Subject: Geared stepper with brake for vertical axes

Hello,

We build drives for small CNC machines and light robots, and sell them through dealers. Their customers want a ready-made geared stepper motor that keeps a vertical axis from dropping when the power fails. We expect to sell 3,000 a year. It sits in the middle of our range, so cost matters, but early returns would cost us more.

It should be a size 23 stepper of 2.3 N m holding torque, geared 4 to 1, running on 24 V DC at up to 4 A a phase. At the output we need 5 N m at 150 rpm, backlash under 20 arcmin, and gearing good for 27 N m when an axis is bumped. The shaft takes 400 N sideways at the middle of its key, with 300 N of thrust, for 20,000 hours. With the power off, the brake must hold the full 5 N m.

It bolts to existing plates: a 40 mm H7 pilot hole and four M5 screws on a 70 mm circle. The shaft is 14 mm h7 and ends 35 mm from the mounting face, with a 5 x 5 x 25 key to DIN 6885 and an M5 thread in its end. Between motor and gearbox we want the standard NEMA 23 face, so that we can pair the gearbox with other motors.

Please stay within 230 mm overall, 66 mm square and 2.8 kg; on one side the cable exits may reach 45 mm from the axis. Both cables leave there, pointing forward, with loose ends, and they will get tugged. The unit works full shifts on an aluminium plate, in air up to 40 °C, with dry dust and chips at the shaft. Dealers must be able to check the brake for wear without taking it apart.

We machine, wind and assemble in house. Regular suppliers do castings, forgings, extrusions, sheet metal, stampings, plastics and rubber, gears, heat treatment, plating, paint and electronics.

Regards

**Design reasoning**

## What the axis asks of each stage

Through 4:1, the rated 5 N m is 1.25 N m at the rotor, and 150 rpm is 600 rpm. At rest the motor can hold 2.3 × 4 × 0.96 = 8.8 N m. The 27 N m bump is 6.75 N m at the motor shaft, if the rotor can't give way. The side load acts 20.5 mm ahead of the mounting face.

## Gearbox, motor and brake in one line

| Choice | Taken | Alternative | Why it loses |
|---|---|---|---|
| Gearing | planetary, three planets | offset spur pair | with the same 24-tooth pinion the motor sits 36 mm off the output's axis; even set on the diagonal, motor and flange span 28.5 + 25.5 + 30 = 84 mm, over the 66 allowed, and one mesh carries all the load |
| Output bearings | one on each side of the planets, 35.5 mm apart | two side by side in front, 10 mm apart | the front one would carry 400 × (1 + 31.5/10) = 1,660 N instead of 755 |
| Sun | pressed on the motor shaft | own shaft and coupling | a 25 mm coupling and a 7 mm bearing take 205.5 mm to about 237 |
| Brake's place | behind the motor | on the output | four times the torque, so four times the force at the same radius |
| Brake type | permanent magnet, armature on a flat spring | spring-applied disc on a splined hub | the spline adds play and the lining wears |

The price of the rear brake is that gear backlash remains while it holds. The price of the magnet is a fixed polarity and a narrow voltage window.

## A 4:1 stage inside a round barrel

Module 0.6 with 24 teeth on sun and planets and 72 on the ring gives 1 + 72/24 = 4. The planets run 14.4 mm off centre. At 27 N m each sun mesh carries 6.75 / (3 × 0.0072) = 312 N. On a 10 mm face that is 312 / (10 × 0.6 × 0.337) = 154 MPa at the tooth root, low for a case-hardened gear even if the planets share unevenly.

Each mesh has 0.06 mm of play. At the output that is 0.06/14.4 rad, or 14 arcmin. The needle bearings' clearance, drawn as 0.03 mm, adds 7 more.

The barrel is round, 58.5 mm across, because the M5 screws sit beside it. An 8.5 mm head on the 70 mm circle clears it by 1.5 mm. The square adapter behind blocks a straight driver, so these screws need a hex key from the side.

Output shaft and planet carrier are one piece, so no joint between them carries the torque. Each planet slides in through a window and turns on a needle bearing and a 5 mm pin held at both ends.

## Carrying 400 N at the key

A 6003 in the flange locates the shaft and a 6804 in the adapter floats. They carry 755 N and 355 N. With 300 N of thrust the 6003's equivalent load is about 0.87 kN, so (6.0/0.87)³ million turns at 150 rpm is about 36,000 h. Bending at the circlip groove, 16.2 mm across, is 400 × 26.5 / 417 = 25 MPa. Tripled for the notch, that is still far below the 400 or so that heat-treated 42CrMo4 endures.

## Torque from a 57 mm frame

The stator is 108 sheets of 0.5 mm, with eight poles round a 35 mm bore. The rotor has 50 teeth for 1.8° steps, in four cores with two magnet discs. A nib in each rotor sheet stands a quarter pitch off the teeth, so a core turned over is offset by half a pitch. One die therefore makes all 88 sheets.

The air gap is only 0.08 mm. The bonded stator is honed and the rotor is ground on its shaft's centres; the end caps then centre in the honed bore. The 2.3 N m asks for 132 N at the rotor's surface, about 27 kPa over its 44 mm of iron. That is plausible for a hybrid motor and must be measured.

## Holding the load with no current

The magnet pulls a steel armature onto the ends of two ring-shaped poles, each about 350 mm² in section. I estimate 590 N when hot. Less the spring's 105 N, at a mean radius of 18.4 mm, that gives 2.7 N m at a friction of 0.3 and 1.34 N m at 0.15. The load needs 1.25.

Current drives the flux across a 0.35 mm shunt gap instead, and the flat spring lifts the armature by 0.2 mm. A shim between rear bearing and brake hub sets this 0.2 mm gap. A wave washer in the front cap keeps the rotor against the rear cap, so the stack's length doesn't alter it. A plugged 12 mm hole in the cover lies over the gap and admits a feeler gauge while the coil is powered.

## Materials and processes at 3,000 a year

| Pieces | Material | Process |
|---|---|---|
| Output flange, adapter | aluminium 6061-T6 | sawn square bar, turned, drilled |
| Ring gear barrel | 42CrMo4 | heat-treated tube, turned, broached |
| Output shaft | 42CrMo4 | turned, milled, hardened under the seal, ground |
| Sun, planets | 16MnCr5 | turned, hobbed, case hardened, ground |
| Thrust washers | spring steel | stamped |
| Caps, brake cover | aluminium A380 | die cast, then turned and drilled |
| Laminations | M400-50A | stamped, bonded |
| Motor shaft | stainless 303 | turned, milled, ground |
| Insulators, bobbin, hoods | PA6-GF30 | injection moulded |
| Connection board | FR4 | etched, two copper layers |
| Poles, armature | mild steel S235 | turned, faces hardened and ground |
| Pole ring | brass C360 | turned |
| Brake hub | 11SMnPb30 | turned, broached |
| Brake spring | spring steel | laser cut |
| Side plug | EPDM | moulded |

The castings need draft, and machining on every face that centres something. The moulded slot liners need draft and rounded corners. The broach must run right through the barrel, so both spigot bores are wider than the tooth roots.

Bearings, seal, circlips, pins, keys, magnets, wire, connectors and screws are bought.

## Two cables that get tugged

The four motor cores are soldered to a ring board on the rear insulator. The brake cable plugs into a keyed socket on the coil. Each cable has a moulded grommet whose wings lie between the hood's front wall and a bulkhead, so a tug reaches the hood and not the solder or the plug.

## Building and servicing it

1. Bond and hone the stator, fit the insulators, wind, solder the board.
2. Press the cores on the shaft, with the magnets glued between them, grind the teeth, then press on bearings and sun. The shaft's rear end rests on the anvil.
3. Close the motor with its tie screws. The sun passes through the front cap.
4. Fit shim, brake hub and armature, then the cover with the brake body. Plug in the cable, check the gap, fit plug and hoods.
5. Build the carrier, press it into the flange's bearing, add barrel, grease and adapter.
6. Slide the motor in. Four M4 screws hold it, and it comes off the same way.

## Against the brief

- **Size:** met as drawn, with 24.5 mm of length left for the longer stack and larger brake. The model has neither yet: it still shows the 108-sheet stack with its present winding, and the smaller brake. 205.5 mm long, 60 mm square, hoods 37.5 mm from the axis. The brake cable needs 37.5 + 4.8 = 42.3 mm to pass over the front hood, in a tight bend; its radius must be worked out, and the hoods moved if the cable can't take it.
- **Mass:** 2.3 kg estimated from similar units, but nearer 2.5 kg by the drawn volumes, against 2.8; to be weighed. The longer stack and larger brake must share the 0.3 kg which that leaves.
- **Plate, shaft and key:** met: pilot 40 h7, 5.5 mm holes on a 70 mm circle, shaft 14 h7 ending at 35 mm, key 5 x 5 x 25, end thread M5. The 14 mm diameter runs for 31 mm, to a shoulder 4 mm ahead of the mounting face.
- **NEMA 23 face:** met, with a 38.1 mm pilot and holes on a 47.14 mm square. Another motor needs an 8 mm shaft, 21 mm long, with a keyway, and our sun pressed on.
- **4 to 1:** met, by the tooth counts.
- **2.3 N m holding:** to be tested.
- **5 N m at 150 rpm on 24 V:** missed. I expect this to be the pull-out limit when warm, with no reserve; a higher supply voltage would give some. Out of step, the motor drops the load while the brake is open, so before release the motor needs a longer stack wound with fewer turns, which gives more torque at speed on 24 V and keeps the 2.3 N m at 4 A. How far the cores can grow before two magnet discs no longer fill them with flux, and how many turns then suit, has still to be worked out. At low speed 4 A gives 2.3/√2 × 4 × 0.96 = 6.2 N m at the output, so the reserve can't pass 24% unless the motor also holds more than 2.3 N m. The warm pull-out test must then show a reserve.
- **27 N m:** the teeth are sound. The sun's 2 mm key would see over 300 MPa on its flanks without help from the press fit, whose torque at its least grip must be worked out; then to be tested.
- **Backlash:** missed as drawn, 14 + 7 = 21 arcmin nominal against 20. The teeth need less play or the needles a closer fit; then to be tested with real tolerances.
- **Shaft loads, 20,000 h:** met, 36,000 h calculated for the more heavily loaded bearing.
- **Brake holding 5 N m:** missed. At a friction of 0.15 the margin is only 7%. A hanging load asks for at least 1.5 times its torque, so before release the brake must be enlarged to press with 1.5 × 1.25 / (0.15 × 0.0184) = 680 N net, not 485, at a cost in mass and heat. With the spring's 105 N the magnet must then pull 785 N, a third more than the 590 it gives, and the cover's 50 mm bore leaves the poles no room outward. Pole faces, magnet, shunt gap and coil have to be worked out together, because they also set the release voltage; then the hold must be tested, and the axis's drop before the brake closes. The brake as drawn releases from 21.6 to 25.4 V, so the supply must be steady. At +10% it gives 26.4 V: the new brake needs a wider window, unless the buyer can promise a closer supply.
- **Full shifts at 40 °C:** the phases make 2 × 4² × 0.44 = 14 W cold and the brake 12 W. I estimate windings near 105 °C on a metal plate; to be tested. The brake's socket and plug are rated for only 105 °C, so they need a higher rating or a cooler coil. Off the plate the cover runs hotter, and only barbs hold the rubber plug, so its grip must be tested hot.
- **Dust and chips:** to be tested. A lip seal guards the shaft. The other joints are plain faces, which should keep out dry dust but not liquid.
- **Cables:** side and direction met; pull to be tested.
- **Brake check:** access met, through the 12 mm side hole; the gap that counts as worn has still to be set. The powered coil opens the brake, so the axis must be propped first.
- **Cost:** not costed; every piece has to be priced at 3,000 a year.

design.py (build123d, millimetres) builds the pieces and their assembly, and ends with product, the parts list, where each made piece names the folder of its shop programs. Its other words: bodies: what moves as one, the first standing still; joins: how the copies of a body hold; joints: a tree, each at 0 in the pose drawn; flexible: thin and springy; stops: copies that meet at the end of a range; couples: gears, screws, belts and cables; springs: their two ends; cables: drawn only; order: each copy with the way it comes from, and how far; show: about six seconds of the product at work; stands: false if it is held, hung or bolted down; mounted: what a wall, door or bench holds; part_of: the larger machine; yearly: how many are made in a year; spec: the ratings, loads, sizes and flows of such a product; drives: what moves each axis; tools: tool points with their payload; tolerances: datums, sizes and fits that matter, by piece. Part 1 of 2:

FILE: design.py
"""Size 23 hybrid stepper, 2.3 N m, with a 4:1 planetary gearbox and a permanent magnet power-off brake.

The product's x runs along the axis from the mounting face to the brake. Each piece is built with that axis
as its own z, and with its own x toward the cable hoods. Names that begin with X_ are stations on the axis.
"""
from math import acos, asin, cos, degrees, hypot, pi, radians, sin, tan

from build123d import *


# ---- Outside
FLANGE_SIDE, FLANGE_CORNER, FLANGE_T, FLANGE_EDGE = 60, 5, 9.5, 0.4
AXIS_HEIGHT = FLANGE_SIDE / 2
BARREL_D, BARREL_L = 58.5, 38.5
ADAPTER_SIDE, ADAPTER_T, ADAPTER_EDGE = 59, 5.5, 0.3
MOTOR_SIDE, FRONT_CAP_L, EAR_T, REAR_CAP_L = 57, 12, 5, 11
SHEET, STATOR_SHEETS = 0.5, 108
STACK_L = SHEET * STATOR_SHEETS
COVER_L, FOOT_T = 40, 7
X_BARREL = FLANGE_T
X_ADAPTER = X_BARREL + BARREL_L
X_MOTOR = X_ADAPTER + ADAPTER_T
X_STACK = X_MOTOR + FRONT_CAP_L
X_REAR_CAP = X_STACK + STACK_L
X_COVER = X_REAR_CAP + REAR_CAP_L
X_END = X_COVER + COVER_L

# ---- Fits and threads
LEAD_IN = 0.4
SLIP = 0.03  # off the shaft or spigot
TIGHT, MOTOR_TIGHT = 0.01, 0.006  # k6 journals of 17 and of 8
KEY_GRIP = 0.02  # keyways are narrower than the key in the shafts (P9), and wider by as much in the hubs
CLEARANCE = {2.5: 2.9, 3: 3.4, 4: 4.5, 5: 5.5}
PITCH = {2.5: 0.45, 3: 0.5, 4: 0.7, 5: 0.8}
SHUT_OFF = 3  # the lean of an opening's edge, where one half of its mould shuts on the other
INSIDE_R, OUTSIDE_R = 0.45, 1.3  # corners of the thin nylon coil formers: half a wall inside, a wall more outside

# ---- Output face: pilot 40 h7, 4 x 5.5 on a 70 circle, shaft 14 h7 with a DIN 6885 A key 5 x 5 x 25
MOUNT_CIRCLE = 70
PILOT_D, PILOT_H, PILOT_BAND = 40, 3, 0.025
CASE_CIRCLE, CASE_BORE_D, CASE_BORE_H = 52, 8, 5
OUTPUT_D, OUTPUT_L, COLLAR_L, COLLAR_FILLET = 14, 35, 4, 0.5
OUTPUT_KEY, OUTPUT_KEY_L, OUTPUT_KEY_SINK = 5, 25, 3
X_OUTPUT_KEY = -20.5
END_THREAD_L, END_DRILL_L, END_SINK_D = 12, 16, 5.8
CARRIER_ANGLE = -10
SEAL_W, SEAL_POCKETS, SEAL_CASE_GRIP, SEAL_LIP_GRIP = 7, 8, 0.2, 0.6
SEAL_TRACK_D = 16.95  # h11, so that the bearing passes over it without touching

# ---- Output bearings, one on each side of the planets: a 6003 in the flange locates the shaft, a 6804 floats in the adapter
# 400 N at the key puts 755 N on the first and 355 N on the second; with 300 N of thrust they last 36,000 h at 150 rpm.
OUTPUT_BORE, OUTPUT_SEAT, OUTPUT_BEARING_W = 17, 35, 10
TAIL_BORE, TAIL_SEAT, TAIL_BEARING_W = 20, 32, 7
X_BEARING, X_TAIL_BEARING, LIP_D, LIP_T = 6, 43, 31, 1.5
X_LIP = X_BEARING + OUTPUT_BEARING_W
SPIGOT_D = 45
BORE_CLIP_D, BORE_CLIP_T = 37, 1.5  # DIN 472 35 x 1.5
SHAFT_CLIP_D, SHAFT_CLIP_T = 16.2, 1  # DIN 471 17 x 1
CLIP_PLAY = 0.1  # each groove's spare width lies under the bearing's edge, so the clips hold the rings without end float

# ---- Planetary stage, 1 + 72 / 24 = 4 to 1
MODULE, PRESSURE_ANGLE, BACKLASH = 0.6, 20, 0.03
TOOTH_CASE = 0.2 * MODULE
SUN_TEETH, PLANET_TEETH, PLANETS = 24, 24, 3
RING_TEETH = SUN_TEETH + 2 * PLANET_TEETH
RATIO = 1 + RING_TEETH / SUN_TEETH
ORBIT = MODULE * (SUN_TEETH + PLANET_TEETH) / 2
RING_TIP_D = MODULE * (RING_TEETH - 1.8)
RING_FROM, RING_TO = 12, 25
PLANET_W, PLANET_FLOAT = 10, 0.1
NEEDLE_CUP_D, NEEDLE_CUP_W = 9, 9  # HK0509: the drawn cup is the needles' outer race
PLANET_BORE = NEEDLE_CUP_D - TIGHT  # N6
PIN_D, PIN_L, PIN_GRIP, PIN_VENT, PIN_SINK_D = 5, 18, 0.015, 3.5, 5.6  # the pin is m6, its hole ground under size
THRUST_D, THRUST_HOLE, THRUST_T = 11, 5.3, 0.8
THRUST_SEAT_D, THRUST_SINK = 11.1, 0.4  # a recess in each face of the planet centres its washer
SHOULDER_D, CARRIER_D, SUN_ROOM_D = 22, 41, 17
X_CARRIER, X_SUN_ROOM, X_WINDOW, X_CHEEK = 18, 20.5, 22, 37
X_CARRIER_END = X_TAIL_BEARING + TAIL_BEARING_W
THRUST_ROOM = THRUST_T - THRUST_SINK + PLANET_FLOAT
WINDOW_L = PLANET_W + 2 * THRUST_ROOM
WINDOW_W, WINDOW_CORNER, WINDOW_FLOOR, WINDOW_LEAD_IN = 20, 3.5, 6.2, 0.6
X_PLANET = X_WINDOW + THRUST_ROOM
# The sun's teeth stand on solid steel ahead of the motor shaft; its unhardened sleeve takes the press fit and the key.
X_SUN, SUN_W, SUN_L, SUN_GRIP = 21.5, 11.5, 29.5, 0.012
SUN_NECK_D, SUN_NECK_L = 12.6, 6.5  # the hob's run-out
X_SUN_VENT, SUN_VENT_D = 42, 2.5
CASE_THREAD_L, CASE_DRILL_L = 9, 12
ADAPTER_SPIGOT_L, ADAPTER_SINK_D, THREAD_SINK_D = X_ADAPTER - X_TAIL_BEARING, 9.2, 4.6

# ---- Motor face, NEMA 23: pilot 38.1 x 1.6, holes on a 47.14 square, shaft 8 x 21
NEMA_SQUARE, NEMA_PILOT_D, NEMA_PILOT_H, NEMA_RECESS_H, NEMA_SHAFT_L = 47.14, 38.1, 1.6, 3, 21
NOTCH_R, RIB_R, EAR_R = 4, 1.5, 3
TIE_X, TIE_Y, TIE_POCKET_W, TIE_POCKET_H, TIE_L = 16.2, 25.5, 6.5, 3, 70

# ---- Stator and rotor
POLES, POLE_TEETH, ROTOR_TEETH = 8, 6, 50
STATOR_BORE, AIR_GAP = 35, 0.08
GAP_STOCK = 0.08  # stamped on both sides of the gap; the bonded stator is honed, and the rotor ground on its shaft's centres
ROTOR_D = STATOR_BORE - 2 * AIR_GAP
GROOVE_D = 1.45  # half round, so that each tooth is narrowest at its tip
POLE_W, SHOE_BACK, YOKE, SLOT_MOUTH = 7, 19.5, 25.2, 1.9
CORE_SHEETS, CORE_BORE, KNURL_GRIP = 22, 10, 0.04
CORE_L = SHEET * CORE_SHEETS
# A nib in each sheet's bore runs in a groove of the shaft. It stands a quarter pitch off the teeth, so a core turned over is half a pitch on.
NIB_W, NIB_TIP, NIB_FLOOR, NIB_ANGLE = 2.5, 4.25, 4.15, 90 / ROTOR_TEETH
DISC_D, DISC_T = 33, 2.5
ROTOR_L = 4 * CORE_L + 2 * DISC_T
X_ROTOR = X_STACK + (STACK_L - ROTOR_L) / 2

# ---- Insulators, coils and board
LINER_T, LINER_PLAY, LINER_L, LINER_DRAFT = 0.85, 0.05, STACK_L / 2 - 0.2, 0.55
FORMER_IN, FORMER_OUT, FORMER_H, FORMER_SHOE_W, MOUTH_BACK = SHOE_BACK - 0.1, 25.3, 5.9, 14, 22.35
FORMER_LIFT, FORMER_PAD = INSIDE_R, 4.5  # a pad on each pole lifts the liners' rounded roots clear of the stack's sharp edges
FORMER_FLOOR = FORMER_LIFT + LINER_T
LUG_W, LUG_H = 4, 1.5
COIL_BUILD_IN, COIL_BUILD_OUT = 2.9, 4  # four wires a layer; 1.85 mm stays open between two coils for the 1.5 mm needle
BOARD_T, BOARD_OUT, BOARD_HOLE, TAB_W, TAB_END = 1, 25, 37.4, 11.4, 28
COIL_PAD_R, COIL_PAD_ANGLE, COIL_PAD_HOLE = 23.8, 15, 1
LEAD_PAD_X, LEAD_PAD_PITCH, LEAD_PAD_HOLE = 26.3, 2.6, 1.1
X_BOARD = X_REAR_CAP + FORMER_H

# ---- Motor shaft and end caps, two sealed 608 bearings
# The wave washer lies in front and pushes the rotor onto the rear cap, the way the brake pulls it, so the stack's length leaves the brake gap alone.
# The stator is stacked to its length within half a sheet, which keeps the washer between 42 and 64 N.
SHAFT_D, SHAFT_SLIP, CENTRE_D, SHAFT_L = 8, 0.02, 2.4, 122
ROTOR_COLLAR_D = 12  # stops the cores on one side and the rear bearing on the other
X_SHAFT = X_MOTOR - NEMA_SHAFT_L
MOTOR_SEAT, MOTOR_BEARING_W = 22, 7
WAVE_D, WAVE_BORE, WAVE_T, WAVE_H, WAVES = 21.5, 17, 0.3, 1.6, 3
X_FRONT_BEARING, X_REAR_BEARING = X_STACK - 8, X_REAR_CAP + 0.5
SMALL_KEY, SUN_KEY_L, HUB_KEY_L, SMALL_KEY_SINK, SMALL_KEYWAY_TOP = 2, 8, 14, 1.2, 5  # DIN 6885 A 2 x 2
X_SUN_KEY, X_HUB_KEY = 46.8, 139.5
NUT_THREAD_D, NUT_PITCH, NUT_RELIEF_D, NUT_RELIEF_L, X_NUT_RELIEF = 7.95, 1, 6.5, 2, 147  # M8 x 1, 6g
CAP_DRAFT, ROOM_DRAFT, CORE_DRAFT, CAST_FILLET = 1, 2, 3, 0.8  # die-casting draft
CAP_ROOM, CAP_ROOM_H, CAP_ROOM_CORNER = 25.7, 8.3, 2
BOSS_D, BOSS_SPIGOT_H, BOSS_GROOVE_IN, BOSS_GROOVE_OUT, BOSS_GROOVE_H = 35.8, 1.8, 26, 31.6, 6
FRONT_HOLE_D, REAR_HOLE_D = 16.5, 16  # the front hole passes the sun, which is pressed on the bare rotor
LEAD_WINDOW_W = 13
COVER_SPIGOT_H, COVER_SPIGOT_IN = 1.5, 45

# ---- Brake cover, plug and hoods
SEAM = 0.4  # the bevel on the rear cap, where the cover meets it
COVER_DRAFT = 0.7  # die-casting draft
FLUTE_WALL, FLUTE_FLOOR, FLUTE_R, FLUTE_EDGE_R, COVER_EDGE_R = 13, 22.6, 3, 1.2, 0.5
COVER_BORE, COVER_END_T, COVER_DISH_D, COVER_DISH_H = 50, 6, 28, 2.5
BRAKE_CIRCLE, BRAKE_BORE_D, BRAKE_BORE_H = 40, 6.5, 3.4
PLUG_Z, PLUG_D, PLUG_H, PLUG_HOLE, PLUG_L, PLUG_WALL = 13, 14, 1.2, 12, 3, 1.1
PLUG_SHANK, PLUG_BARB_D = 12.06, 12.4
HOOD_WALL, HOOD_DRAFT, HOOD_POCKET_W, HOOD_BOSS_W = 1.5, 1.5, 6, 8.2
# length, width at the ends and at the screws, height of skirt and roof, roof from, to and wide, screws along, across and up
MOTOR_HOOD = dict(length=18, width=23, waist=27, skirt=3.6, height=9, roof=(2, 13.5, 13), screw=(10, 9.5, 3.2), cable=5.8)
BRAKE_HOOD = dict(length=18, width=23, waist=23, skirt=4.6, height=9, roof=(1, 15.5, 16), screw=(8.5, 8.5, 4.2), cable=4.8)
X_MOTOR_HOOD = X_COVER - MOTOR_HOOD["length"]
BRAKE_HOOD_Z = 15
GROMMET_WALL, GROMMET_L, GROMMET_SET_IN, GROMMET_SQUEEZE = 0.8, 4, 0.5, 0.22
WING_L, WING_W, WING_H = 2.2, 2, 3
BULKHEAD_PLAY, BULKHEAD_T = 0.15, 1.8  # the wall behind each grommet

# ---- Brake
# Without current the magnet's flux runs through both poles and the armature: 620 N cold and 590 N at 90 C, at a mean radius of 18.4.
# The coil drives the flux across the shunt gap instead, and the spring lifts the armature: from 21.6 to 25.4 V, with the coil cold or hot.
X_BRAKE_BACK = X_END - COVER_END_T
BRAKE_D, BRAKE_BORE, INNER_POLE_D, OUTER_POLE_BORE = 48, 24, 32, 43
INNER_POLE_BORE, POLE_FACE_L, SHUNT_GAP = 20, 2, 0.35
BRAKE_FLANGE_T, MAGNET_T, WEB_T, COIL_ROOM_L = 4, 1.5, 3.5, 14.5
POLE_RING_D, POLE_RING_SINK = 36, 1
GLUE_GAP, MAGNET_PLAY = 0.05, 0.1  # the outer pole stands on the pole ring, clear of the magnet's tolerance
FACE_HRC, FACE_CASE, FACE_STOCK = 55, 0.35, 0.1  # the friction faces are hardened and left bare; those of the poles are ground together once potted
X_MAGNET = X_BRAKE_BACK - BRAKE_FLANGE_T - MAGNET_PLAY - MAGNET_T
X_WEB = X_MAGNET - WEB_T
X_POLE = X_WEB - COIL_ROOM_L
BOBBIN_D, BOBBIN_L, BOBBIN_WALL, BOBBIN_PLAY = 42.6, 14.2, 0.8, 0.25
X_BOBBIN = X_WEB - BOBBIN_L
# The coil ends on a keyed socket on the bobbin. It slides along a slot in the outer pole and a groove in the cover, which clocks the body; the cable is plugged in last.
SOCKET_W, SOCKET_T, SOCKET_H, SOCKET_WALL, SOCKET_PITCH, SOCKET_TAIL_L, LEAD_PLUG_H = 4.5, 3.5, 4.5, 0.5, 1.5, 2, 2
SOCKET_SEAT, PRONG_T, WIRE_SLOT_W = 21.5, 1.2, 2.3
POLE_SLOT_W, POLE_SLOT_FLOOR, COVER_GROOVE_W, COVER_GROOVE_FLOOR, COVER_CORE_DRAFT = 5, 19, 7, 26.4, 1.1
X_BRAKE_LEAD, LEAD_HOLE = X_WEB + 1, 6.5
BRAKE_GAP, ARMATURE_T, ARMATURE_BORE, SPRING_T = 0.2, 4, 21, 0.4
SPRING_D, SPRING_BORE, SPRING_CIRCLE, SPRING_HOLE = 44, 27, 36, 3.2
SPRING_PRELOAD, HUB_LAND_D = 0.15, 26  # the screws draw the spring down to the hub, so it holds the armature on the hub's land with 35 N
RIVET_D, RIVET_HOLE, RIVET_ROOM, RIVET_SINK, SCREW_HEAD_ROOM = 2.5, 2.7, 5, 1.7, 6.5
X_ARMATURE = X_POLE - BRAKE_GAP - ARMATURE_T
X_SPRING = X_ARMATURE - SPRING_T
# A nut clamps the hub against the rear bearing. The shim between them is picked by measure, with the cover off, and sets the gap.
SHIM_T, BRAKE_HUB_D, BRAKE_HUB_L, BRAKE_HUB_DISC_T = 0.5, 14, 21, 3.5
X_SHIM = X_REAR_BEARING + MOTOR_BEARING_W
X_BRAKE_HUB = X_SHIM + SHIM_T
HUB_LAND_Z = X_ARMATURE - X_BRAKE_HUB
HUB_FACE_Z = HUB_LAND_Z - SPRING_T - SPRING_PRELOAD


# ---- Turned outlines: (diameter, z) or (diameter, z, chamfer), outside and inside, both from front to rear
def outline(outside, inside):
    """The outside and the inside of a turned piece as (radius, z) points, with their chamfers cut."""
    ring = [Vector(p[0] / 2, p[1]) for p in outside + inside[::-1]]
    corners = []
    for k, p in enumerate(outside + inside[::-1]):
        near = (ring[k - 1], ring[(k + 1) % len(ring)]) if len(p) > 2 else ()
        cut = [ring[k] + (q - ring[k]).normalized() * p[2] for q in near] or [ring[k]]
        corners.append([(v.X, v.Y) for v in cut])
    return sum(corners[:len(outside)], []), sum(corners[len(outside):], [])[::-1]


def ring_outline(d, bore, length, edge=LEAD_IN):
    return outline([(d, 0, edge), (d, length, edge)], [(bore, 0, edge), (bore, length, edge)])


def half_section(turned):
    outside, inside = turned
    with BuildSketch(Plane.XZ) as section:
        Polygon(*outside, *inside[::-1], align=None)
    return section.sketch


FLANGE_TURNED = outline(
    [(PILOT_D - TIGHT, -PILOT_H, LEAD_IN), (PILOT_D - TIGHT, 0), (2 * FLANGE_SIDE, 0), (2 * FLANGE_SIDE, FLANGE_T),
     (SPIGOT_D - SLIP, FLANGE_T), (SPIGOT_D - SLIP, X_LIP + LIP_T, LEAD_IN)],
    [(OUTPUT_SEAT, -PILOT_H, LEAD_IN), (OUTPUT_SEAT, X_BEARING - BORE_CLIP_T), (BORE_CLIP_D, X_BEARING - BORE_CLIP_T),
     (BORE_CLIP_D, X_BEARING + CLIP_PLAY), (OUTPUT_SEAT, X_BEARING + CLIP_PLAY), (OUTPUT_SEAT, X_LIP), (LIP_D, X_LIP), (LIP_D, X_LIP + LIP_T)])
BARREL_TURNED = outline(
    [(BARREL_D, 0, 0.3), (BARREL_D, BARREL_L, 0.3)],
    [(SPIGOT_D, 0, LEAD_IN), (SPIGOT_D, RING_FROM - 1), (RING_TIP_D, RING_FROM), (RING_TIP_D, RING_TO - 1), (SPIGOT_D, RING_TO), (SPIGOT_D, BARREL_L, LEAD_IN)])
ADAPTER_TURNED = outline(
    [(SPIGOT_D - SLIP, -ADAPTER_SPIGOT_L, LEAD_IN), (SPIGOT_D - SLIP, 0), (2 * FLANGE_SIDE, 0), (2 * FLANGE_SIDE, ADAPTER_T)],
    [(TAIL_SEAT, -ADAPTER_SPIGOT_L, LEAD_IN), (TAIL_SEAT, ADAPTER_T - NEMA_RECESS_H), (NEMA_PILOT_D, ADAPTER_T - NEMA_RECESS_H), (NEMA_PILOT_D, ADAPTER_T, LEAD_IN)])
# A shallow groove round the carrier bevels the cheeks' edges, as the planets' lead-in
WINDOW_GROOVE = [(CARRIER_D, X_WINDOW - WINDOW_LEAD_IN), (CARRIER_D - 2 * WINDOW_LEAD_IN, X_WINDOW),
                 (CARRIER_D - 2 * WINDOW_LEAD_IN, X_WINDOW + WINDOW_L), (CARRIER_D, X_WINDOW + WINDOW_L + WINDOW_LEAD_IN)]
OUTPUT_TURNED = outline(
    [(OUTPUT_D - TIGHT, -OUTPUT_L, 0.6), (OUTPUT_D - TIGHT, -COLLAR_L), (SEAL_TRACK_D, -COLLAR_L, 0.6),
     (SEAL_TRACK_D, X_BEARING - SHAFT_CLIP_T), (SHAFT_CLIP_D, X_BEARING - SHAFT_CLIP_T), (SHAFT_CLIP_D, X_BEARING + CLIP_PLAY),
     (OUTPUT_BORE + TIGHT, X_BEARING + CLIP_PLAY), (OUTPUT_BORE + TIGHT, X_LIP), (SHOULDER_D, X_LIP), (SHOULDER_D, X_CARRIER),
     (CARRIER_D, X_CARRIER, LEAD_IN), *WINDOW_GROOVE, (CARRIER_D, X_CHEEK, LEAD_IN), (SHOULDER_D, X_CHEEK), (SHOULDER_D, X_TAIL_BEARING),
     (TAIL_BORE + TIGHT, X_TAIL_BEARING), (TAIL_BORE + TIGHT, X_CARRIER_END, LEAD_IN)],
    [(END_SINK_D, -OUTPUT_L), (5, (END_SINK_D - 5) / 2 - OUTPUT_L), (0, (END_SINK_D - 5) / 2 - OUTPUT_L), (0, X_SUN_ROOM), (SUN_ROOM_D, X_SUN_ROOM), (SUN_ROOM_D, X_CARRIER_END, LEAD_IN)])
PLANET_D, SUN_D = MODULE * (PLANET_TEETH + 2), MODULE * (SUN_TEETH + 2)
PLANET_TURNED = outline(
    [(PLANET_D, 0, 0.3), (PLANET_D, PLANET_W, 0.3)],
    [(THRUST_SEAT_D, 0), (THRUST_SEAT_D, THRUST_SINK), (PLANET_BORE, THRUST_SINK, 0.3), (PLANET_BORE, PLANET_W - THRUST_SINK, 0.3),
     (THRUST_SEAT_D, PLANET_W - THRUST_SINK), (THRUST_SEAT_D, PLANET_W)])
SUN_BORE, SUN_FLOOR_Z, SUN_VENT_Z = SHAFT_D - SHAFT_SLIP - SUN_GRIP, X_SHAFT - X_SUN, X_SUN_VENT - X_SUN
SUN_TURNED = outline(
    [(SUN_D, 0, 0.3), (SUN_D, SUN_W), (SUN_NECK_D, SUN_W), (SUN_NECK_D, SUN_W + SUN_NECK_L), (SUN_D, SUN_W + SUN_NECK_L), (SUN_D, SUN_L, 0.3)],
    [(0, 0), (0, SUN_FLOOR_Z), (SUN_BORE, SUN_FLOOR_Z), (SUN_BORE, SUN_L, LEAD_IN)])
FRONT_SHOULDER, REAR_SHOULDER = X_FRONT_BEARING + MOTOR_BEARING_W - X_SHAFT, X_REAR_BEARING - X_SHAFT
JOURNAL_L = MOTOR_BEARING_W + 0.5
ROTOR_COLLAR_Z, NUT_RELIEF_Z = X_ROTOR + ROTOR_L - X_SHAFT, X_NUT_RELIEF - X_SHAFT
NIB_GROOVE_FROM, NIB_GROOVE_TO = FRONT_SHOULDER - NIB_W, ROTOR_COLLAR_Z + NIB_W / 2
SHAFT_TURNED = outline(
    [(SHAFT_D - SHAFT_SLIP, 0, LEAD_IN), (SHAFT_D - SHAFT_SLIP, FRONT_SHOULDER - JOURNAL_L - 0.5), (SHAFT_D + MOTOR_TIGHT, FRONT_SHOULDER - JOURNAL_L),
     (SHAFT_D + MOTOR_TIGHT, FRONT_SHOULDER), (CORE_BORE + KNURL_GRIP, FRONT_SHOULDER, 0.3), (CORE_BORE + KNURL_GRIP, ROTOR_COLLAR_Z),
     (ROTOR_COLLAR_D, ROTOR_COLLAR_Z), (ROTOR_COLLAR_D, REAR_SHOULDER, 0.3), (SHAFT_D + MOTOR_TIGHT, REAR_SHOULDER), (SHAFT_D + MOTOR_TIGHT, REAR_SHOULDER + JOURNAL_L),
     (SHAFT_D - SHAFT_SLIP, REAR_SHOULDER + JOURNAL_L + 0.5), (SHAFT_D - SHAFT_SLIP, NUT_RELIEF_Z), (NUT_RELIEF_D, NUT_RELIEF_Z),
     (NUT_RELIEF_D, NUT_RELIEF_Z + NUT_RELIEF_L), (NUT_THREAD_D, NUT_RELIEF_Z + NUT_RELIEF_L), (NUT_THREAD_D, SHAFT_L, 0.7)],
    [(CENTRE_D, 0), (0, CENTRE_D / 2 / tan(radians(30))), (0, SHAFT_L - CENTRE_D / 2 / tan(radians(30))), (CENTRE_D, SHAFT_L)])
INNER_POLE_L = X_BRAKE_BACK - X_POLE
INNER_POLE_TURNED = outline(
    [(INNER_POLE_D - GLUE_GAP, 0, 0.3), (INNER_POLE_D - GLUE_GAP, INNER_POLE_L - BRAKE_FLANGE_T),
     (COVER_BORE - 2 * SLIP, INNER_POLE_L - BRAKE_FLANGE_T, LEAD_IN), (COVER_BORE - 2 * SLIP, INNER_POLE_L, 0.6)],
    [(BRAKE_BORE, 0, 0.3), (BRAKE_BORE, POLE_FACE_L), (INNER_POLE_BORE, POLE_FACE_L, 0.3), (INNER_POLE_BORE, INNER_POLE_L, 0.3)])
OUTER_POLE_L, WEB_BORE = COIL_ROOM_L + WEB_T, INNER_POLE_D - GLUE_GAP + 2 * SHUNT_GAP
OUTER_POLE_TURNED = outline(
    [(BRAKE_D, 0, 0.3), (BRAKE_D, OUTER_POLE_L, 0.3)],
    [(OUTER_POLE_BORE, 0, 0.3), (OUTER_POLE_BORE, COIL_ROOM_L), (WEB_BORE, COIL_ROOM_L), (WEB_BORE, OUTER_POLE_L - POLE_RING_SINK),
     (POLE_RING_D, OUTER_POLE_L - POLE_RING_SINK), (POLE_RING_D, OUTER_POLE_L, 0.3)])
POLE_RING_L = POLE_RING_SINK + MAGNET_T + MAGNET_PLAY
POLE_RING_TURNED = ring_outline(POLE_RING_D - GLUE_GAP, INNER_POLE_D, POLE_RING_L, 0.3)
ARMATURE_TURNED = ring_outline(BRAKE_D, ARMATURE_BORE, ARMATURE_T, 0.3)
BRAKE_HUB_TURNED = outline(
    [(BRAKE_HUB_D, 0, LEAD_IN), (BRAKE_HUB_D, HUB_FACE_Z - BRAKE_HUB_DISC_T), (SPRING_D, HUB_FACE_Z - BRAKE_HUB_DISC_T, 0.3), (SPRING_D, HUB_FACE_Z, 0.3),
     (HUB_LAND_D, HUB_FACE_Z), (HUB_LAND_D, HUB_LAND_Z, 0.2), (BRAKE_HUB_D, HUB_LAND_Z), (BRAKE_HUB_D, BRAKE_HUB_L, LEAD_IN)],
    [(SHAFT_D, 0, LEAD_IN), (SHAFT_D, BRAKE_HUB_L, LEAD_IN)])
# What the lathe leaves of the castings; the caps' z starts at their front face
FRONT_SEAT_Z = X_FRONT_BEARING - WAVE_H - X_MOTOR
REAR_SEAT_Z = X_REAR_BEARING + MOTOR_BEARING_W - X_REAR_CAP
FRONT_CAP_TURNED = outline(
    [(NEMA_PILOT_D - SLIP, -NEMA_PILOT_H, LEAD_IN), (NEMA_PILOT_D - SLIP, 0), (2 * FLANGE_SIDE, 0), (2 * FLANGE_SIDE, FRONT_CAP_L),
     (STATOR_BORE - SLIP, FRONT_CAP_L), (STATOR_BORE - SLIP, FRONT_CAP_L + BOSS_SPIGOT_H, 0.3)],
    [(FRONT_HOLE_D, -NEMA_PILOT_H), (FRONT_HOLE_D, FRONT_SEAT_Z), (MOTOR_SEAT, FRONT_SEAT_Z), (MOTOR_SEAT, FRONT_CAP_L + BOSS_SPIGOT_H, LEAD_IN)])
REAR_CAP_TURNED = outline(
    [(STATOR_BORE - SLIP, -BOSS_SPIGOT_H, 0.3), (STATOR_BORE - SLIP, 0), (2 * FLANGE_SIDE, 0), (2 * FLANGE_SIDE, REAR_CAP_L),
     (COVER_BORE - SLIP, REAR_CAP_L), (COVER_BORE - SLIP, REAR_CAP_L + COVER_SPIGOT_H, LEAD_IN)],
    [(MOTOR_SEAT, -BOSS_SPIGOT_H, LEAD_IN), (MOTOR_SEAT, REAR_SEAT_Z), (REAR_HOLE_D, REAR_SEAT_Z), (REAR_HOLE_D, REAR_CAP_L + COVER_SPIGOT_H)])
COVER_TURNED = outline(
    [(2 * FLANGE_SIDE, 0), (2 * FLANGE_SIDE, COVER_L)],
    [(COVER_BORE, 0, LEAD_IN), (COVER_BORE, COVER_L - COVER_END_T), (0, COVER_L - COVER_END_T), (0, COVER_L)])
CAST_STOCK = 0.5


# ---- Hole patterns and shared sketches
def polar(radius, angle):
    return radius * cos(radians(angle)), radius * sin(radians(angle))


def on_circle(d, count=4, start=45):
    return [polar(d / 2, start + 360 * k / count) for k in range(count)]


def corners(x, y):
    return [(x, y), (-x, y), (-x, -y), (x, -y)]


def at_height(points, z):
    return [(x, y, z) for x, y in points]


MOUNT_HOLES, CASE_HOLES, BRAKE_HOLES = on_circle(MOUNT_CIRCLE), on_circle(CASE_CIRCLE), on_circle(BRAKE_CIRCLE)
NEMA_HOLES, TIE_HOLES = corners(NEMA_SQUARE / 2, NEMA_SQUARE / 2), corners(TIE_X, TIE_Y)
COVER_HOLES = corners(TIE_Y, TIE_X)
FOOT_HOLES = TIE_HOLES + COVER_HOLES  # one in each flute, so that the cover fits four ways round
PIN_HOLES = on_circle(2 * ORBIT, PLANETS, 0)
SPRING_SCREWS, SPRING_RIVETS = on_circle(SPRING_CIRCLE, 3, 30), on_circle(SPRING_CIRCLE, 3, 90)
POLE_ANGLES = [360 * k / POLES for k in range(POLES)]
HALF_POLE = 180 / POLES
LEAD_PADS = [(LEAD_PAD_X, (k - 1.5) * LEAD_PAD_PITCH) for k in range(4)]  # A+, A-, B-, B+
COIL_PADS = [polar(COIL_PAD_R, angle + side * COIL_PAD_ANGLE) for angle in POLE_ANGLES for side in (-1, 1)]
BRAKE_LEAD_Z = X_BRAKE_LEAD - X_COVER


def involute_outline(teeth, tip, root, thickness):
    """Spur teeth between two radii, one centred on x, with that thickness on the pitch circle; inside the base circle the flanks are radial."""
    pitch, pressure = MODULE * teeth / 2, radians(PRESSURE_ANGLE)
    start = max(root, pitch * cos(pressure))

    def half_angle(radius):
        roll = acos(min(pitch * cos(pressure) / radius, 1))
        return degrees(thickness / 2 / pitch + tan(pressure) - pressure - tan(roll) + roll)

    with BuildSketch() as gear:
        with BuildLine():
            for k in range(teeth):
                centre, step = 360 * k / teeth, 360 / teeth
                rising, falling = ([polar(r, centre + side * half_angle(r)) for r in (start, pitch, tip)] for side in (-1, 1))
                ThreePointArc(*rising)
                Line(rising[2], falling[2])
                ThreePointArc(*falling[::-1])
                near, far = centre + half_angle(start), centre + step - half_angle(start)
                Polyline(falling[0], *([polar(root, near), polar(root, far)] if root < start else []), polar(start, far))
        make_face()
    return gear.sketch


def pinion_outline(teeth):
    return involute_outline(teeth, MODULE * (teeth / 2 + 1.02), MODULE * (teeth / 2 - 1.25), pi * MODULE / 2 - BACKLASH)


def ring_outline_teeth():
    """The broach's section, turned to mesh with the planets where they stand."""
    gaps = involute_outline(RING_TEETH, MODULE * (RING_TEETH / 2 + 1.25), RING_TIP_D / 2 - 0.02, pi * MODULE / 2 + BACKLASH)
    return gaps.rotate(Axis.Z, 180 / RING_TEETH + CARRIER_ANGLE * (1 + SUN_TEETH / RING_TEETH))


def motor_outline(fluted=False):
    """The 57 mm frame, notched round the four fixing screws; fluted, it also clears the cover's screw heads."""
    half = MOTOR_SIDE / 2
    with BuildSketch() as frame:
        Rectangle(MOTOR_SIDE, MOTOR_SIDE)
        notch = NEMA_SQUARE / 2 - NOTCH_R + half / 2
        with Locations(*corners(notch, notch)):
            RectangleRounded(half, half, NOTCH_R, mode=Mode.SUBTRACT)
        if fluted:
            with Locations(*corners(FLUTE_WALL + half / 2, FLUTE_FLOOR + half / 2), *corners(FLUTE_FLOOR + half / 2, FLUTE_WALL + half / 2)):
                RectangleRounded(half, half, FLUTE_R, mode=Mode.SUBTRACT)
        sharp = [v for v in frame.vertices() if any(abs(max(abs(v.X), abs(v.Y)) - level) < 1e-4 for level in (half, FLUTE_FLOOR))
                 and abs(min(abs(v.X), abs(v.Y)) - FLUTE_WALL - FLUTE_R) > 1e-4]
        fillet(sharp, FLUTE_EDGE_R if fluted else RIB_R)
    return frame.sketch


def octagon(apothem, z=0, corner=0):
    with BuildSketch(Plane.XY.offset(z)) as shape:
        RegularPolygon(apothem, POLES, major_radius=False, rotation=HALF_POLE)
        if corner:
            fillet(shape.vertices(), corner)
    return shape.sketch


def slot_outline(inset=0, z=0):
    """The winding slot between the poles at 0 and 45 degrees."""
    near, far, flank, slope = SHOE_BACK + inset, YOKE - inset, POLE_W / 2 + inset, tan(radians(HALF_POLE))
    half = [Vector(near, near * slope), Vector(near, flank), Vector(far, flank), Vector(far, far * slope)]
    other = [Vector(p.X, -p.Y).rotate(Axis.Z, 2 * HALF_POLE) for p in (half[2], half[1])]
    with BuildSketch(Plane.XY.offset(z)) as slot:
        Polygon(*half, *other, align=None)
    return slot.sketch


def mouth_outline():
    """The gap between two pole shoes, through which the needle winds."""
    with BuildSketch() as mouth:
        with PolarLocations(SHOE_BACK + 0.5, 1, HALF_POLE):
            Rectangle(6.5, SLOT_MOUTH)
    return mouth.sketch


def slope(height, angle):
    return height * tan(radians(angle))


# ---- Gearbox
def square_edges(plate, side):
    """The rim of a square plate's two faces."""
    return [e for face in plate.faces().filter_by(Axis.Z) if face.bounding_box().size.X > side - 1 for e in face.outer_wire().edges()]


def make_output_flange():
    with BuildPart() as flange:
        with BuildSketch(Plane.XY.offset(-PILOT_H)):
            RectangleRounded(FLANGE_SIDE, FLANGE_SIDE, FLANGE_CORNER)
        extrude(amount=PILOT_H + X_LIP + LIP_T)
        revolve(half_section(FLANGE_TURNED), Axis.Z, mode=Mode.INTERSECT)
        chamfer(square_edges(flange.part, FLANGE_SIDE), FLANGE_EDGE)
        with Locations(*MOUNT_HOLES):
            Hole(CLEARANCE[5] / 2)
        with Locations(*CASE_HOLES):
            Hole(CLEARANCE[4] / 2)
            Hole(CASE_BORE_D / 2, CASE_BORE_H)
    return flange.part


def make_ring_gear():
    with BuildPart() as barrel:
        revolve(half_section(BARREL_TURNED), Axis.Z)
        extrude(ring_outline_teeth(), BARREL_L, dir=(0, 0, 1), mode=Mode.SUBTRACT)
        with Locations(*at_height(CASE_HOLES, 0), *at_height(CASE_HOLES, BARREL_L)):
            Hole(4 / 2, CASE_THREAD_L)
            Hole((4 - PITCH[4]) / 2, CASE_DRILL_L)
    return barrel.part


def make_adapter():
    with BuildPart() as adapter:
        with BuildSketch(Plane.XY.offset(-ADAPTER_SPIGOT_L)):
            RectangleRounded(ADAPTER_SIDE, ADAPTER_SIDE, FLANGE_CORNER)
        extrude(amount=ADAPTER_SPIGOT_L + ADAPTER_T)
        revolve(half_section(ADAPTER_TURNED), Axis.Z, mode=Mode.INTERSECT)
        chamfer(square_edges(adapter.part, ADAPTER_SIDE), ADAPTER_EDGE)
        with Locations(*[Plane(hole, z_dir=(0, 0, -1)) for hole in at_height(NEMA_HOLES, 0)]):
            CounterSinkHole(4 / 2, THREAD_SINK_D / 2, counter_sink_angle=90)
        with Locations(*at_height(CASE_HOLES, ADAPTER_T)):
            CounterSinkHole(CLEARANCE[4] / 2, ADAPTER_SINK_D / 2, counter_sink_angle=90)
    return adapter.part


def make_output_shaft():
    """Shaft and planet carrier in one piece."""
    with BuildPart() as shaft:
        revolve(half_section(OUTPUT_TURNED), Axis.Z)
        fillet(shaft.edges().filter_by(GeomType.CIRCLE).filter_by_position(Axis.Z, -COLLAR_L - 0.1, -COLLAR_L + 0.1).sort_by(SortBy.RADIUS)[0], COLLAR_FILLET)
        with Locations((0, 0, -OUTPUT_L)):
            Hole(5 / 2, END_THREAD_L)
            Hole((5 - PITCH[5]) / 2, END_DRILL_L)
        with BuildSketch(Plane.YZ.offset(OUTPUT_KEY_SINK - OUTPUT_D / 2)):
            with Locations((0, X_OUTPUT_KEY)):
                SlotOverall(OUTPUT_KEY_L, OUTPUT_KEY - KEY_GRIP, rotation=90)
        extrude(amount=-OUTPUT_KEY, mode=Mode.SUBTRACT)
        for k in range(PLANETS):
            with BuildSketch(Plane.YZ.rotated((0, 0, 360 * k / PLANETS)).offset(WINDOW_FLOOR)):
                with Locations((0, X_WINDOW + WINDOW_L / 2)):
                    RectangleRounded(WINDOW_W, WINDOW_L, WINDOW_CORNER)
            extrude(amount=CARRIER_D / 2, mode=Mode.SUBTRACT)
        with Locations(*at_height(PIN_HOLES, X_CHEEK)):
            CounterSinkHole((PIN_D - PIN_GRIP) / 2, PIN_SINK_D / 2, PIN_L, 90)
            Hole(PIN_VENT / 2, X_CHEEK - X_CARRIER + 1)
    return shaft.part


def make_planet():
    with BuildPart() as planet:
        revolve(half_section(PLANET_TURNED), Axis.Z)
        extrude(pinion_outline(PLANET_TEETH), PLANET_W, dir=(0, 0, 1), mode=Mode.INTERSECT)
    return planet.part


def make_sun():
    with BuildPart() as sun:
        revolve(half_section(SUN_TURNED), Axis.Z)
        with BuildSketch():
            Circle(SUN_D)
            add(pinion_outline(SUN_TEETH), mode=Mode.SUBTRACT)
        extrude(amount=SUN_W, mode=Mode.SUBTRACT)
        with Locations(Plane((SUN_D / 2, 0, SUN_VENT_Z), z_dir=(1, 0, 0))):
            Hole(SUN_VENT_D / 2, SUN_D / 2)
        with BuildSketch(Plane.XY.offset(SUN_VENT_Z)):
            Rectangle(SMALL_KEYWAY_TOP, SMALL_KEY + KEY_GRIP, align=(Align.MIN, Align.CENTER))
        extrude(amount=SUN_L - SUN_VENT_Z, mode=Mode.SUBTRACT)
    return sun.part


def make_thrust_washer():
    with BuildPart() as washer:
        with BuildSketch():
            Circle(THRUST_D / 2)
            Circle(THRUST_HOLE / 2, mode=Mode.SUBTRACT)
        extrude(amount=THRUST_T)
    return washer.part


# ---- Motor
def toothed_bore(stock=0):
    grooves = [angle + (k - (POLE_TEETH - 2) / 2) * 360 / ROTOR_TEETH for angle in POLE_ANGLES for k in range(POLE_TEETH - 1)]
    with BuildSketch() as bore:
        Circle(STATOR_BORE / 2 - stock)
        with Locations(*[polar(STATOR_BORE / 2, angle) for angle in grooves]):
            Circle(GROOVE_D / 2)
    return bore.sketch


def stator_outline():
    with BuildSketch() as sheet:
        add(motor_outline())
        add(toothed_bore(), mode=Mode.SUBTRACT)
        with PolarLocations(0, POLES):
            add(slot_outline(), mode=Mode.SUBTRACT)
            add(mouth_outline(), mode=Mode.SUBTRACT)
        with Locations(*TIE_HOLES):
            Circle(CLEARANCE[3] / 2, mode=Mode.SUBTRACT)
    return sheet.sketch


def make_stator_lamination():
    with BuildPart() as sheet:
        extrude(stator_outline(), SHEET)
    return sheet.part


def rotor_outline(stock=0):
    with BuildSketch() as sheet:
        Circle(ROTOR_D / 2 + stock)
        Circle(CORE_BORE / 2, mode=Mode.SUBTRACT)
        with Locations((NIB_TIP, 0)):
            Rectangle(NIB_W, NIB_W, align=(Align.MIN, Align.CENTER))
        with PolarLocations(ROTOR_D / 2, ROTOR_TEETH, NIB_ANGLE):
            Circle(GROOVE_D / 2, mode=Mode.SUBTRACT)
    return sheet.sketch


def make_rotor_lamination():
    with BuildPart() as sheet:
        extrude(rotor_outline(), SHEET)
    return sheet.part


SHAFT_KEYWAYS = [(X_SUN_KEY - X_SHAFT, SUN_KEY_L), (X_HUB_KEY - X_SHAFT, HUB_KEY_L)]


def make_motor_shaft():
    with BuildPart() as shaft:
        revolve(half_section(SHAFT_TURNED), Axis.Z)
        with BuildSketch(Plane.YZ.offset(SHAFT_D / 2 - SMALL_KEY_SINK)):
            for middle, length in SHAFT_KEYWAYS:
                with Locations((0, middle)):
                    SlotOverall(length, SMALL_KEY - KEY_GRIP, rotation=90)
        extrude(amount=SMALL_KEY, mode=Mode.SUBTRACT)
        with BuildSketch(Plane.YZ.offset(NIB_FLOOR)):
            with Locations((0, (NIB_GROOVE_FROM + NIB_GROOVE_TO) / 2)):
                SlotOverall(NIB_GROOVE_TO - NIB_GROOVE_FROM, NIB_W + KEY_GRIP, rotation=90)
        extrude(amount=ROTOR_COLLAR_D / 2, mode=Mode.SUBTRACT)
    return shaft.part


LINER_IN = LINER_PLAY + LINER_T
LINER_TAPER = slope(LINER_L, LINER_DRAFT)


def slot_taper(inset):
    """The slot from the former's underside to the liner's tip, narrowing with the liner's draft."""
    with BuildPart() as taper:
        extrude(slot_outline(inset, -LINER_L), FORMER_LIFT + LINER_L, dir=(0, 0, 1))
        draft(taper.faces().sort_by(Axis.Z)[1:-1], Plane.XY, -LINER_DRAFT)
    return taper.part


def mouth_taper(end, angle):
    """The liner's opening, widening by that angle from the former's underside to the height end; its edges are square to the two pole shoes."""
    with BuildPart() as taper:
        for z in (FORMER_LIFT, end):
            gain, lip = slope(abs(z - FORMER_LIFT), angle), SHOE_BACK + LINER_IN - slope(z, LINER_DRAFT)
            edge = [Vector(x, FORMER_SHOE_W / 2 - gain).rotate(Axis.Z, -HALF_POLE) for x in (FORMER_IN - 0.5, lip + 0.1)]
            edge.append(Vector(MOUTH_BACK + gain, edge[-1].Y))
            with BuildSketch(Plane.XY.offset(z).rotated((0, 0, HALF_POLE))):
                Polygon(*edge, *[Vector(p.X, -p.Y) for p in edge[::-1]], align=None)
        loft(ruled=True)
    return taper.part


def winding_room(top, bottom):
    """The room for the wire: a drafted ring, less a round-shouldered saddle on each pole, with a radius where the saddles meet its walls."""
    inset = LINER_IN - slope(bottom, LINER_DRAFT)
    with BuildPart() as room:
        with BuildSketch(Plane.XY.offset(bottom)):
            add(octagon(YOKE - inset))
            add(octagon(SHOE_BACK + inset), mode=Mode.SUBTRACT)
        extrude(amount=top - bottom)
        draft(room.faces().sort_by(Axis.Z)[1:-1], Plane.XY.offset(bottom), -LINER_DRAFT)
        with BuildPart(mode=Mode.PRIVATE) as saddle:
            with BuildSketch(Plane.YZ.offset(SHOE_BACK)) as section:
                with Locations((0, bottom)):
                    Trapezoid(POLE_W + 2 * inset, FORMER_FLOOR - bottom, 90 - LINER_DRAFT, align=(Align.CENTER, Align.MIN))
                fillet(section.vertices().group_by(Axis.Y)[-1], OUTSIDE_R)
            extrude(amount=YOKE - SHOE_BACK)
        with PolarLocations(0, POLES):
            add(saddle.part, mode=Mode.SUBTRACT)
        fillet([e for face in room.faces().filter_by(GeomType.CYLINDER) for e in face.edges().filter_by(GeomType.ELLIPSE)], INSIDE_R)
    return room.part


def slot_liner():
    """The outside of one liner, with its four corners rounded."""
    with BuildPart() as liner:
        add(slot_taper(LINER_PLAY))
        upright = liner.edges().filter_by(lambda e: e.length > LINER_L).sort_by(Axis((0, 0, 0), (*polar(1, HALF_POLE + 90), 0)))
        fillet(upright[:2] + upright[-2:], OUTSIDE_R)
    return liner.part


def make_insulator():
    """Coil former on the stack's end (z = 0), with eight slot liners that reach to the stack's middle; their lips taper toward it."""
    top = FORMER_H + LUG_H
    lean = slope(top, CAP_DRAFT)
    with BuildPart() as former:
        extrude(octagon(FORMER_OUT + 1, FORMER_LIFT), top - FORMER_LIFT)
        with PolarLocations(0, POLES):
            add(slot_liner())
        fillet([e for wire in former.faces().filter_by(Axis.Z).sort_by(Axis.Z)[-2].inner_wires() for e in wire.edges()], INSIDE_R)
        with BuildPart(mode=Mode.SUBTRACT):  # drafted outer wall
            extrude(octagon(FORMER_OUT + 2), top)
            loft([octagon(FORMER_OUT), octagon(FORMER_OUT - lean, top)], ruled=True, mode=Mode.SUBTRACT)
        loft([octagon(FORMER_IN), octagon(FORMER_IN + lean, top)], ruled=True, mode=Mode.SUBTRACT)
        with BuildSketch():
            with PolarLocations((SHOE_BACK + YOKE) / 2, POLES):
                RectangleRounded(FORMER_PAD, FORMER_PAD, INSIDE_R)
        extrude(amount=FORMER_LIFT)
        with BuildSketch(Plane.XY.offset(FORMER_H)):
            Circle(MOTOR_SIDE)
            with PolarLocations(FORMER_OUT, 4, 2 * HALF_POLE):
                Rectangle(4, LUG_W, mode=Mode.SUBTRACT)
        extrude(amount=LUG_H, mode=Mode.SUBTRACT)
        add(winding_room(top + 1, -LINER_L - 1), mode=Mode.SUBTRACT)
        with PolarLocations(0, POLES):
            add([mouth_taper(top, LINER_DRAFT), mouth_taper(-LINER_L - 1, SHUT_OFF)], mode=Mode.SUBTRACT)
    return former.part


def make_connection_board():
    with BuildPart() as board:
        with BuildSketch():
            add(octagon(BOARD_OUT))
            Rectangle(TAB_END, TAB_W, align=(Align.MIN, Align.CENTER))
            Circle(BOARD_HOLE / 2, mode=Mode.SUBTRACT)
            with PolarLocations(FORMER_OUT, 4, 2 * HALF_POLE):
                Rectangle(2.4, LUG_W + 0.3, mode=Mode.SUBTRACT)
            with Locations(*COIL_PADS):
                Circle(COIL_PAD_HOLE / 2, mode=Mode.SUBTRACT)
            with Locations(*LEAD_PADS):
                Circle(LEAD_PAD_HOLE / 2, mode=Mode.SUBTRACT)
        extrude(amount=BOARD_T)
    return board.part


def cap_room(plane):
    """The cored room for the end turns, round the bearing boss; the plane lies on the stator and looks into the cap."""
    start, lean = -CAST_STOCK - BOSS_SPIGOT_H - 1, tan(radians(CORE_DRAFT))
    with BuildPart() as room:
        extrude(octagon(CAP_ROOM - slope(start, ROOM_DRAFT), start, CAP_ROOM_CORNER), CAP_ROOM_H - start, taper=ROOM_DRAFT)
        with BuildSketch(Plane.XZ):
            Polygon((0, start), (BOSS_D / 2 + slope(start, ROOM_DRAFT), start), (BOSS_D / 2 + slope(CAP_ROOM_H, ROOM_DRAFT), CAP_ROOM_H), (0, CAP_ROOM_H), align=None)
        revolve(axis=Axis.Z, mode=Mode.SUBTRACT)
        fillet(room.edges().group_by(Axis.Z)[-1], CAST_FILLET)
        with BuildSketch(Plane.XZ) as groove:
            Polygon((BOSS_GROOVE_IN / 2 + start * lean, start), (BOSS_GROOVE_OUT / 2 - start * lean, start),
                    (BOSS_GROOVE_OUT / 2 - BOSS_GROOVE_H * lean, BOSS_GROOVE_H), (BOSS_GROOVE_IN / 2 + BOSS_GROOVE_H * lean, BOSS_GROOVE_H), align=None)
            fillet(groove.vertices().group_by(Axis.Y)[-1], CAST_FILLET)
        revolve(axis=Axis.Z)
    return room.part.moved(plane.location)


def core_pin(d, tip, root, angle):
    """A drafted core with a round edge, d across at its tip."""
    with BuildPart() as pin:
        with Locations(Plane((0, 0, root), z_dir=(0, 0, tip - root))):
            Cone(d / 2 + slope(abs(tip - root), angle), d / 2, abs(tip - root), align=(Align.CENTER, Align.CENTER, Align.MIN))
        fillet(pin.edges().filter_by(GeomType.CIRCLE).sort_by(SortBy.RADIUS)[0], CAST_FILLET)
    return pin.part


def lead_window(reach):
    """The way of the motor leads through the rear cap's wall."""
    with BuildPart() as window:
        with BuildSketch(Plane.XY.offset(-CAST_STOCK - 1)):
            with Locations((CAP_ROOM - 3, 0)):
                Rectangle(reach - CAP_ROOM + 3, LEAD_WINDOW_W, align=(Align.MIN, Align.CENTER))
        extrude(amount=CAST_STOCK + 1 + CAP_ROOM_H, taper=CORE_DRAFT)
    return window.part

def front_cap_casting():
    with BuildPart() as casting:
        with BuildSketch(Plane.XY.offset(-CAST_STOCK)):
            RectangleRounded(MOTOR_SIDE, MOTOR_SIDE, EAR_R)
        extrude(amount=CAST_STOCK + EAR_T, taper=CAP_DRAFT)
        fillet(casting.edges().group_by(Axis.Z)[-1], COVER_EDGE_R)
        extrude(motor_outline().moved(Pos(Z=-CAST_STOCK)), FRONT_CAP_L + 2 * CAST_STOCK, taper=CAP_DRAFT)
        with Locations((0, 0, FRONT_CAP_L)):
            Cone(BOSS_D / 2 + 1, BOSS_D / 2 + 0.9, BOSS_SPIGOT_H + CAST_STOCK, align=(Align.CENTER, Align.CENTER, Align.MIN))
        with Locations((0, 0, -CAST_STOCK)):
            Cone(NEMA_PILOT_D / 2 + CAST_STOCK, NEMA_PILOT_D / 2 + CAST_STOCK + 0.1, NEMA_PILOT_H, align=(Align.CENTER, Align.CENTER, Align.MAX))
        add(cap_room(Plane((0, 0, FRONT_CAP_L), (1, 0, 0), (0, 0, -1))), mode=Mode.SUBTRACT)
    return casting.part


def make_front_cap():
    with BuildPart() as cap:
        add(front_cap_casting())
        revolve(half_section(FRONT_CAP_TURNED), Axis.Z, mode=Mode.INTERSECT)
        with Locations(*NEMA_HOLES):
            Hole(CLEARANCE[4] / 2)
        with Locations(*TIE_HOLES):
            Hole(CLEARANCE[3] / 2)
        with BuildSketch():
            with Locations(*corners(TIE_X, TIE_Y + TIE_POCKET_W / 2)):
                SlotCenterToCenter(TIE_POCKET_W, TIE_POCKET_W, rotation=90)
        extrude(amount=TIE_POCKET_H, mode=Mode.SUBTRACT)
    return cap.part


def rear_cap_casting():
    with BuildPart() as casting:
        extrude(motor_outline().moved(Pos(Z=-CAST_STOCK)), REAR_CAP_L + 2 * CAST_STOCK, taper=CAP_DRAFT)
        chamfer(casting.edges().group_by(Axis.Z)[-1], CAST_STOCK + SEAM)
        Cone(BOSS_D / 2 + 0.9, BOSS_D / 2 + 1, BOSS_SPIGOT_H + CAST_STOCK, align=(Align.CENTER, Align.CENTER, Align.MAX))
        top = REAR_CAP_L + COVER_SPIGOT_H + CAST_STOCK
        with Locations((0, 0, top)):
            Cone(COVER_BORE / 2 + CAST_STOCK + 0.1, COVER_BORE / 2 + CAST_STOCK, top - REAR_CAP_L, align=(Align.CENTER, Align.CENTER, Align.MAX))
        add(core_pin(COVER_SPIGOT_IN - 1, REAR_CAP_L, top + 1, 10), mode=Mode.SUBTRACT)
        add(cap_room(Plane.XY), mode=Mode.SUBTRACT)
        add(lead_window(MOTOR_SIDE / 2 + 4), mode=Mode.SUBTRACT)
    return casting.part


MOTOR_HOOD_SCREWS = [(X_MOTOR_HOOD + MOTOR_HOOD["screw"][0] - X_REAR_CAP, side * MOTOR_HOOD["screw"][1]) for side in (-1, 1)]


def make_rear_cap():
    with BuildPart() as cap:
        add(rear_cap_casting())
        revolve(half_section(REAR_CAP_TURNED), Axis.Z, mode=Mode.INTERSECT)
        with Locations(*FOOT_HOLES):
            Hole(3 / 2)
        with Locations(*[Plane((MOTOR_SIDE / 2, y, z), z_dir=(1, 0, 0)) for z, y in MOTOR_HOOD_SCREWS]):
            Hole(2.5 / 2, 5)
    return cap.part


# ---- Brake
def cover_side(z, side=1):
    """A plane on the cover's hood side (1) or plug side (-1): z looks out, x along the side to the rear."""
    lean = radians(COVER_DRAFT)
    return Plane((side * (MOTOR_SIDE / 2 - slope(z + CAST_STOCK, COVER_DRAFT)), 0, z), (-side * sin(lean), 0, cos(lean)), (side * cos(lean), 0, sin(lean)))


def socket_groove():
    """The cored way of the coil's socket, from the cover's mouth to just past the plug's hole."""
    end = BRAKE_LEAD_Z + COVER_GROOVE_W / 2 + 0.5
    with BuildPart() as groove:
        with BuildSketch(Plane.XY.offset(end)):
            with Locations((COVER_GROOVE_FLOOR, 0)):
                RectangleRounded(COVER_GROOVE_W, COVER_GROOVE_W, CAST_FILLET, align=(Align.MAX, Align.CENTER))
        extrude(amount=-end - CAST_STOCK - 0.5, taper=-COVER_CORE_DRAFT)
    return groove.part


def cover_foot():
    with BuildPart() as foot:
        extrude(motor_outline().moved(Pos(Z=-CAST_STOCK)), CAST_STOCK + FOOT_T, taper=COVER_DRAFT)
        fillet(foot.edges().group_by(Axis.Z)[-1], COVER_EDGE_R)
    return foot.part


def cover_casting():
    floor = COVER_L - COVER_END_T
    with BuildPart() as casting:
        extrude(motor_outline(fluted=True).moved(Pos(Z=-CAST_STOCK)), CAST_STOCK + COVER_L)
        draft(casting.faces().sort_by(Axis.Z)[1:-1], Plane.XY.offset(-CAST_STOCK), COVER_DRAFT)
        fillet(casting.edges().group_by(Axis.Z)[-1], COVER_EDGE_R)
        add(cover_foot())
        add(socket_groove(), mode=Mode.SUBTRACT)
        add(core_pin(COVER_DISH_D, floor + COVER_DISH_H, floor - COVER_DISH_H, 10), mode=Mode.SUBTRACT)
    return casting.part


BRAKE_HOOD_SCREWS = [(BRAKE_HOOD["screw"][0], side * BRAKE_HOOD["screw"][1]) for side in (-1, 1)]


def make_brake_cover():
    with BuildPart() as cover:
        add(cover_casting())
        revolve(half_section(COVER_TURNED), Axis.Z, mode=Mode.INTERSECT)
        with Locations(*FOOT_HOLES):
            Hole(CLEARANCE[3] / 2, FOOT_T)
        with Locations(*at_height(BRAKE_HOLES, COVER_L)):
            CounterBoreHole(CLEARANCE[3] / 2, BRAKE_BORE_D / 2, BRAKE_BORE_H, COVER_END_T)
        with Locations(cover_side(PLUG_Z, -1)):
            Hole(PLUG_HOLE / 2, 7)
        with Locations(Plane(cover_side(BRAKE_LEAD_Z).origin, z_dir=(1, 0, 0))):
            Hole(LEAD_HOLE / 2, 7)
        with Locations(cover_side(BRAKE_HOOD_Z)):
            with Locations(*BRAKE_HOOD_SCREWS):
                Hole(2.5 / 2, 7)
    return cover.part


def make_inner_pole():
    with BuildPart() as pole:
        revolve(half_section(INNER_POLE_TURNED), Axis.Z)
        with Locations(*BRAKE_HOLES):
            Hole(3 / 2)
    return pole.part


def make_outer_pole():
    with BuildPart() as pole:
        revolve(half_section(OUTER_POLE_TURNED), Axis.Z)
        with BuildSketch():
            with Locations((POLE_SLOT_FLOOR, 0)):
                Rectangle(BRAKE_D / 2, POLE_SLOT_W, align=(Align.MIN, Align.CENTER))
        extrude(amount=OUTER_POLE_L, mode=Mode.SUBTRACT)
    return pole.part


def make_pole_ring():
    """Non-magnetic ring that centres the magnet, and centres and spaces the outer pole on the inner one."""
    with BuildPart() as ring:
        revolve(half_section(POLE_RING_TURNED), Axis.Z)
    return ring.part


BOBBIN_BORE = INNER_POLE_D + BOBBIN_PLAY
BOBBIN_LEAN, BOBBIN_TAPER = 0.2, 0.15
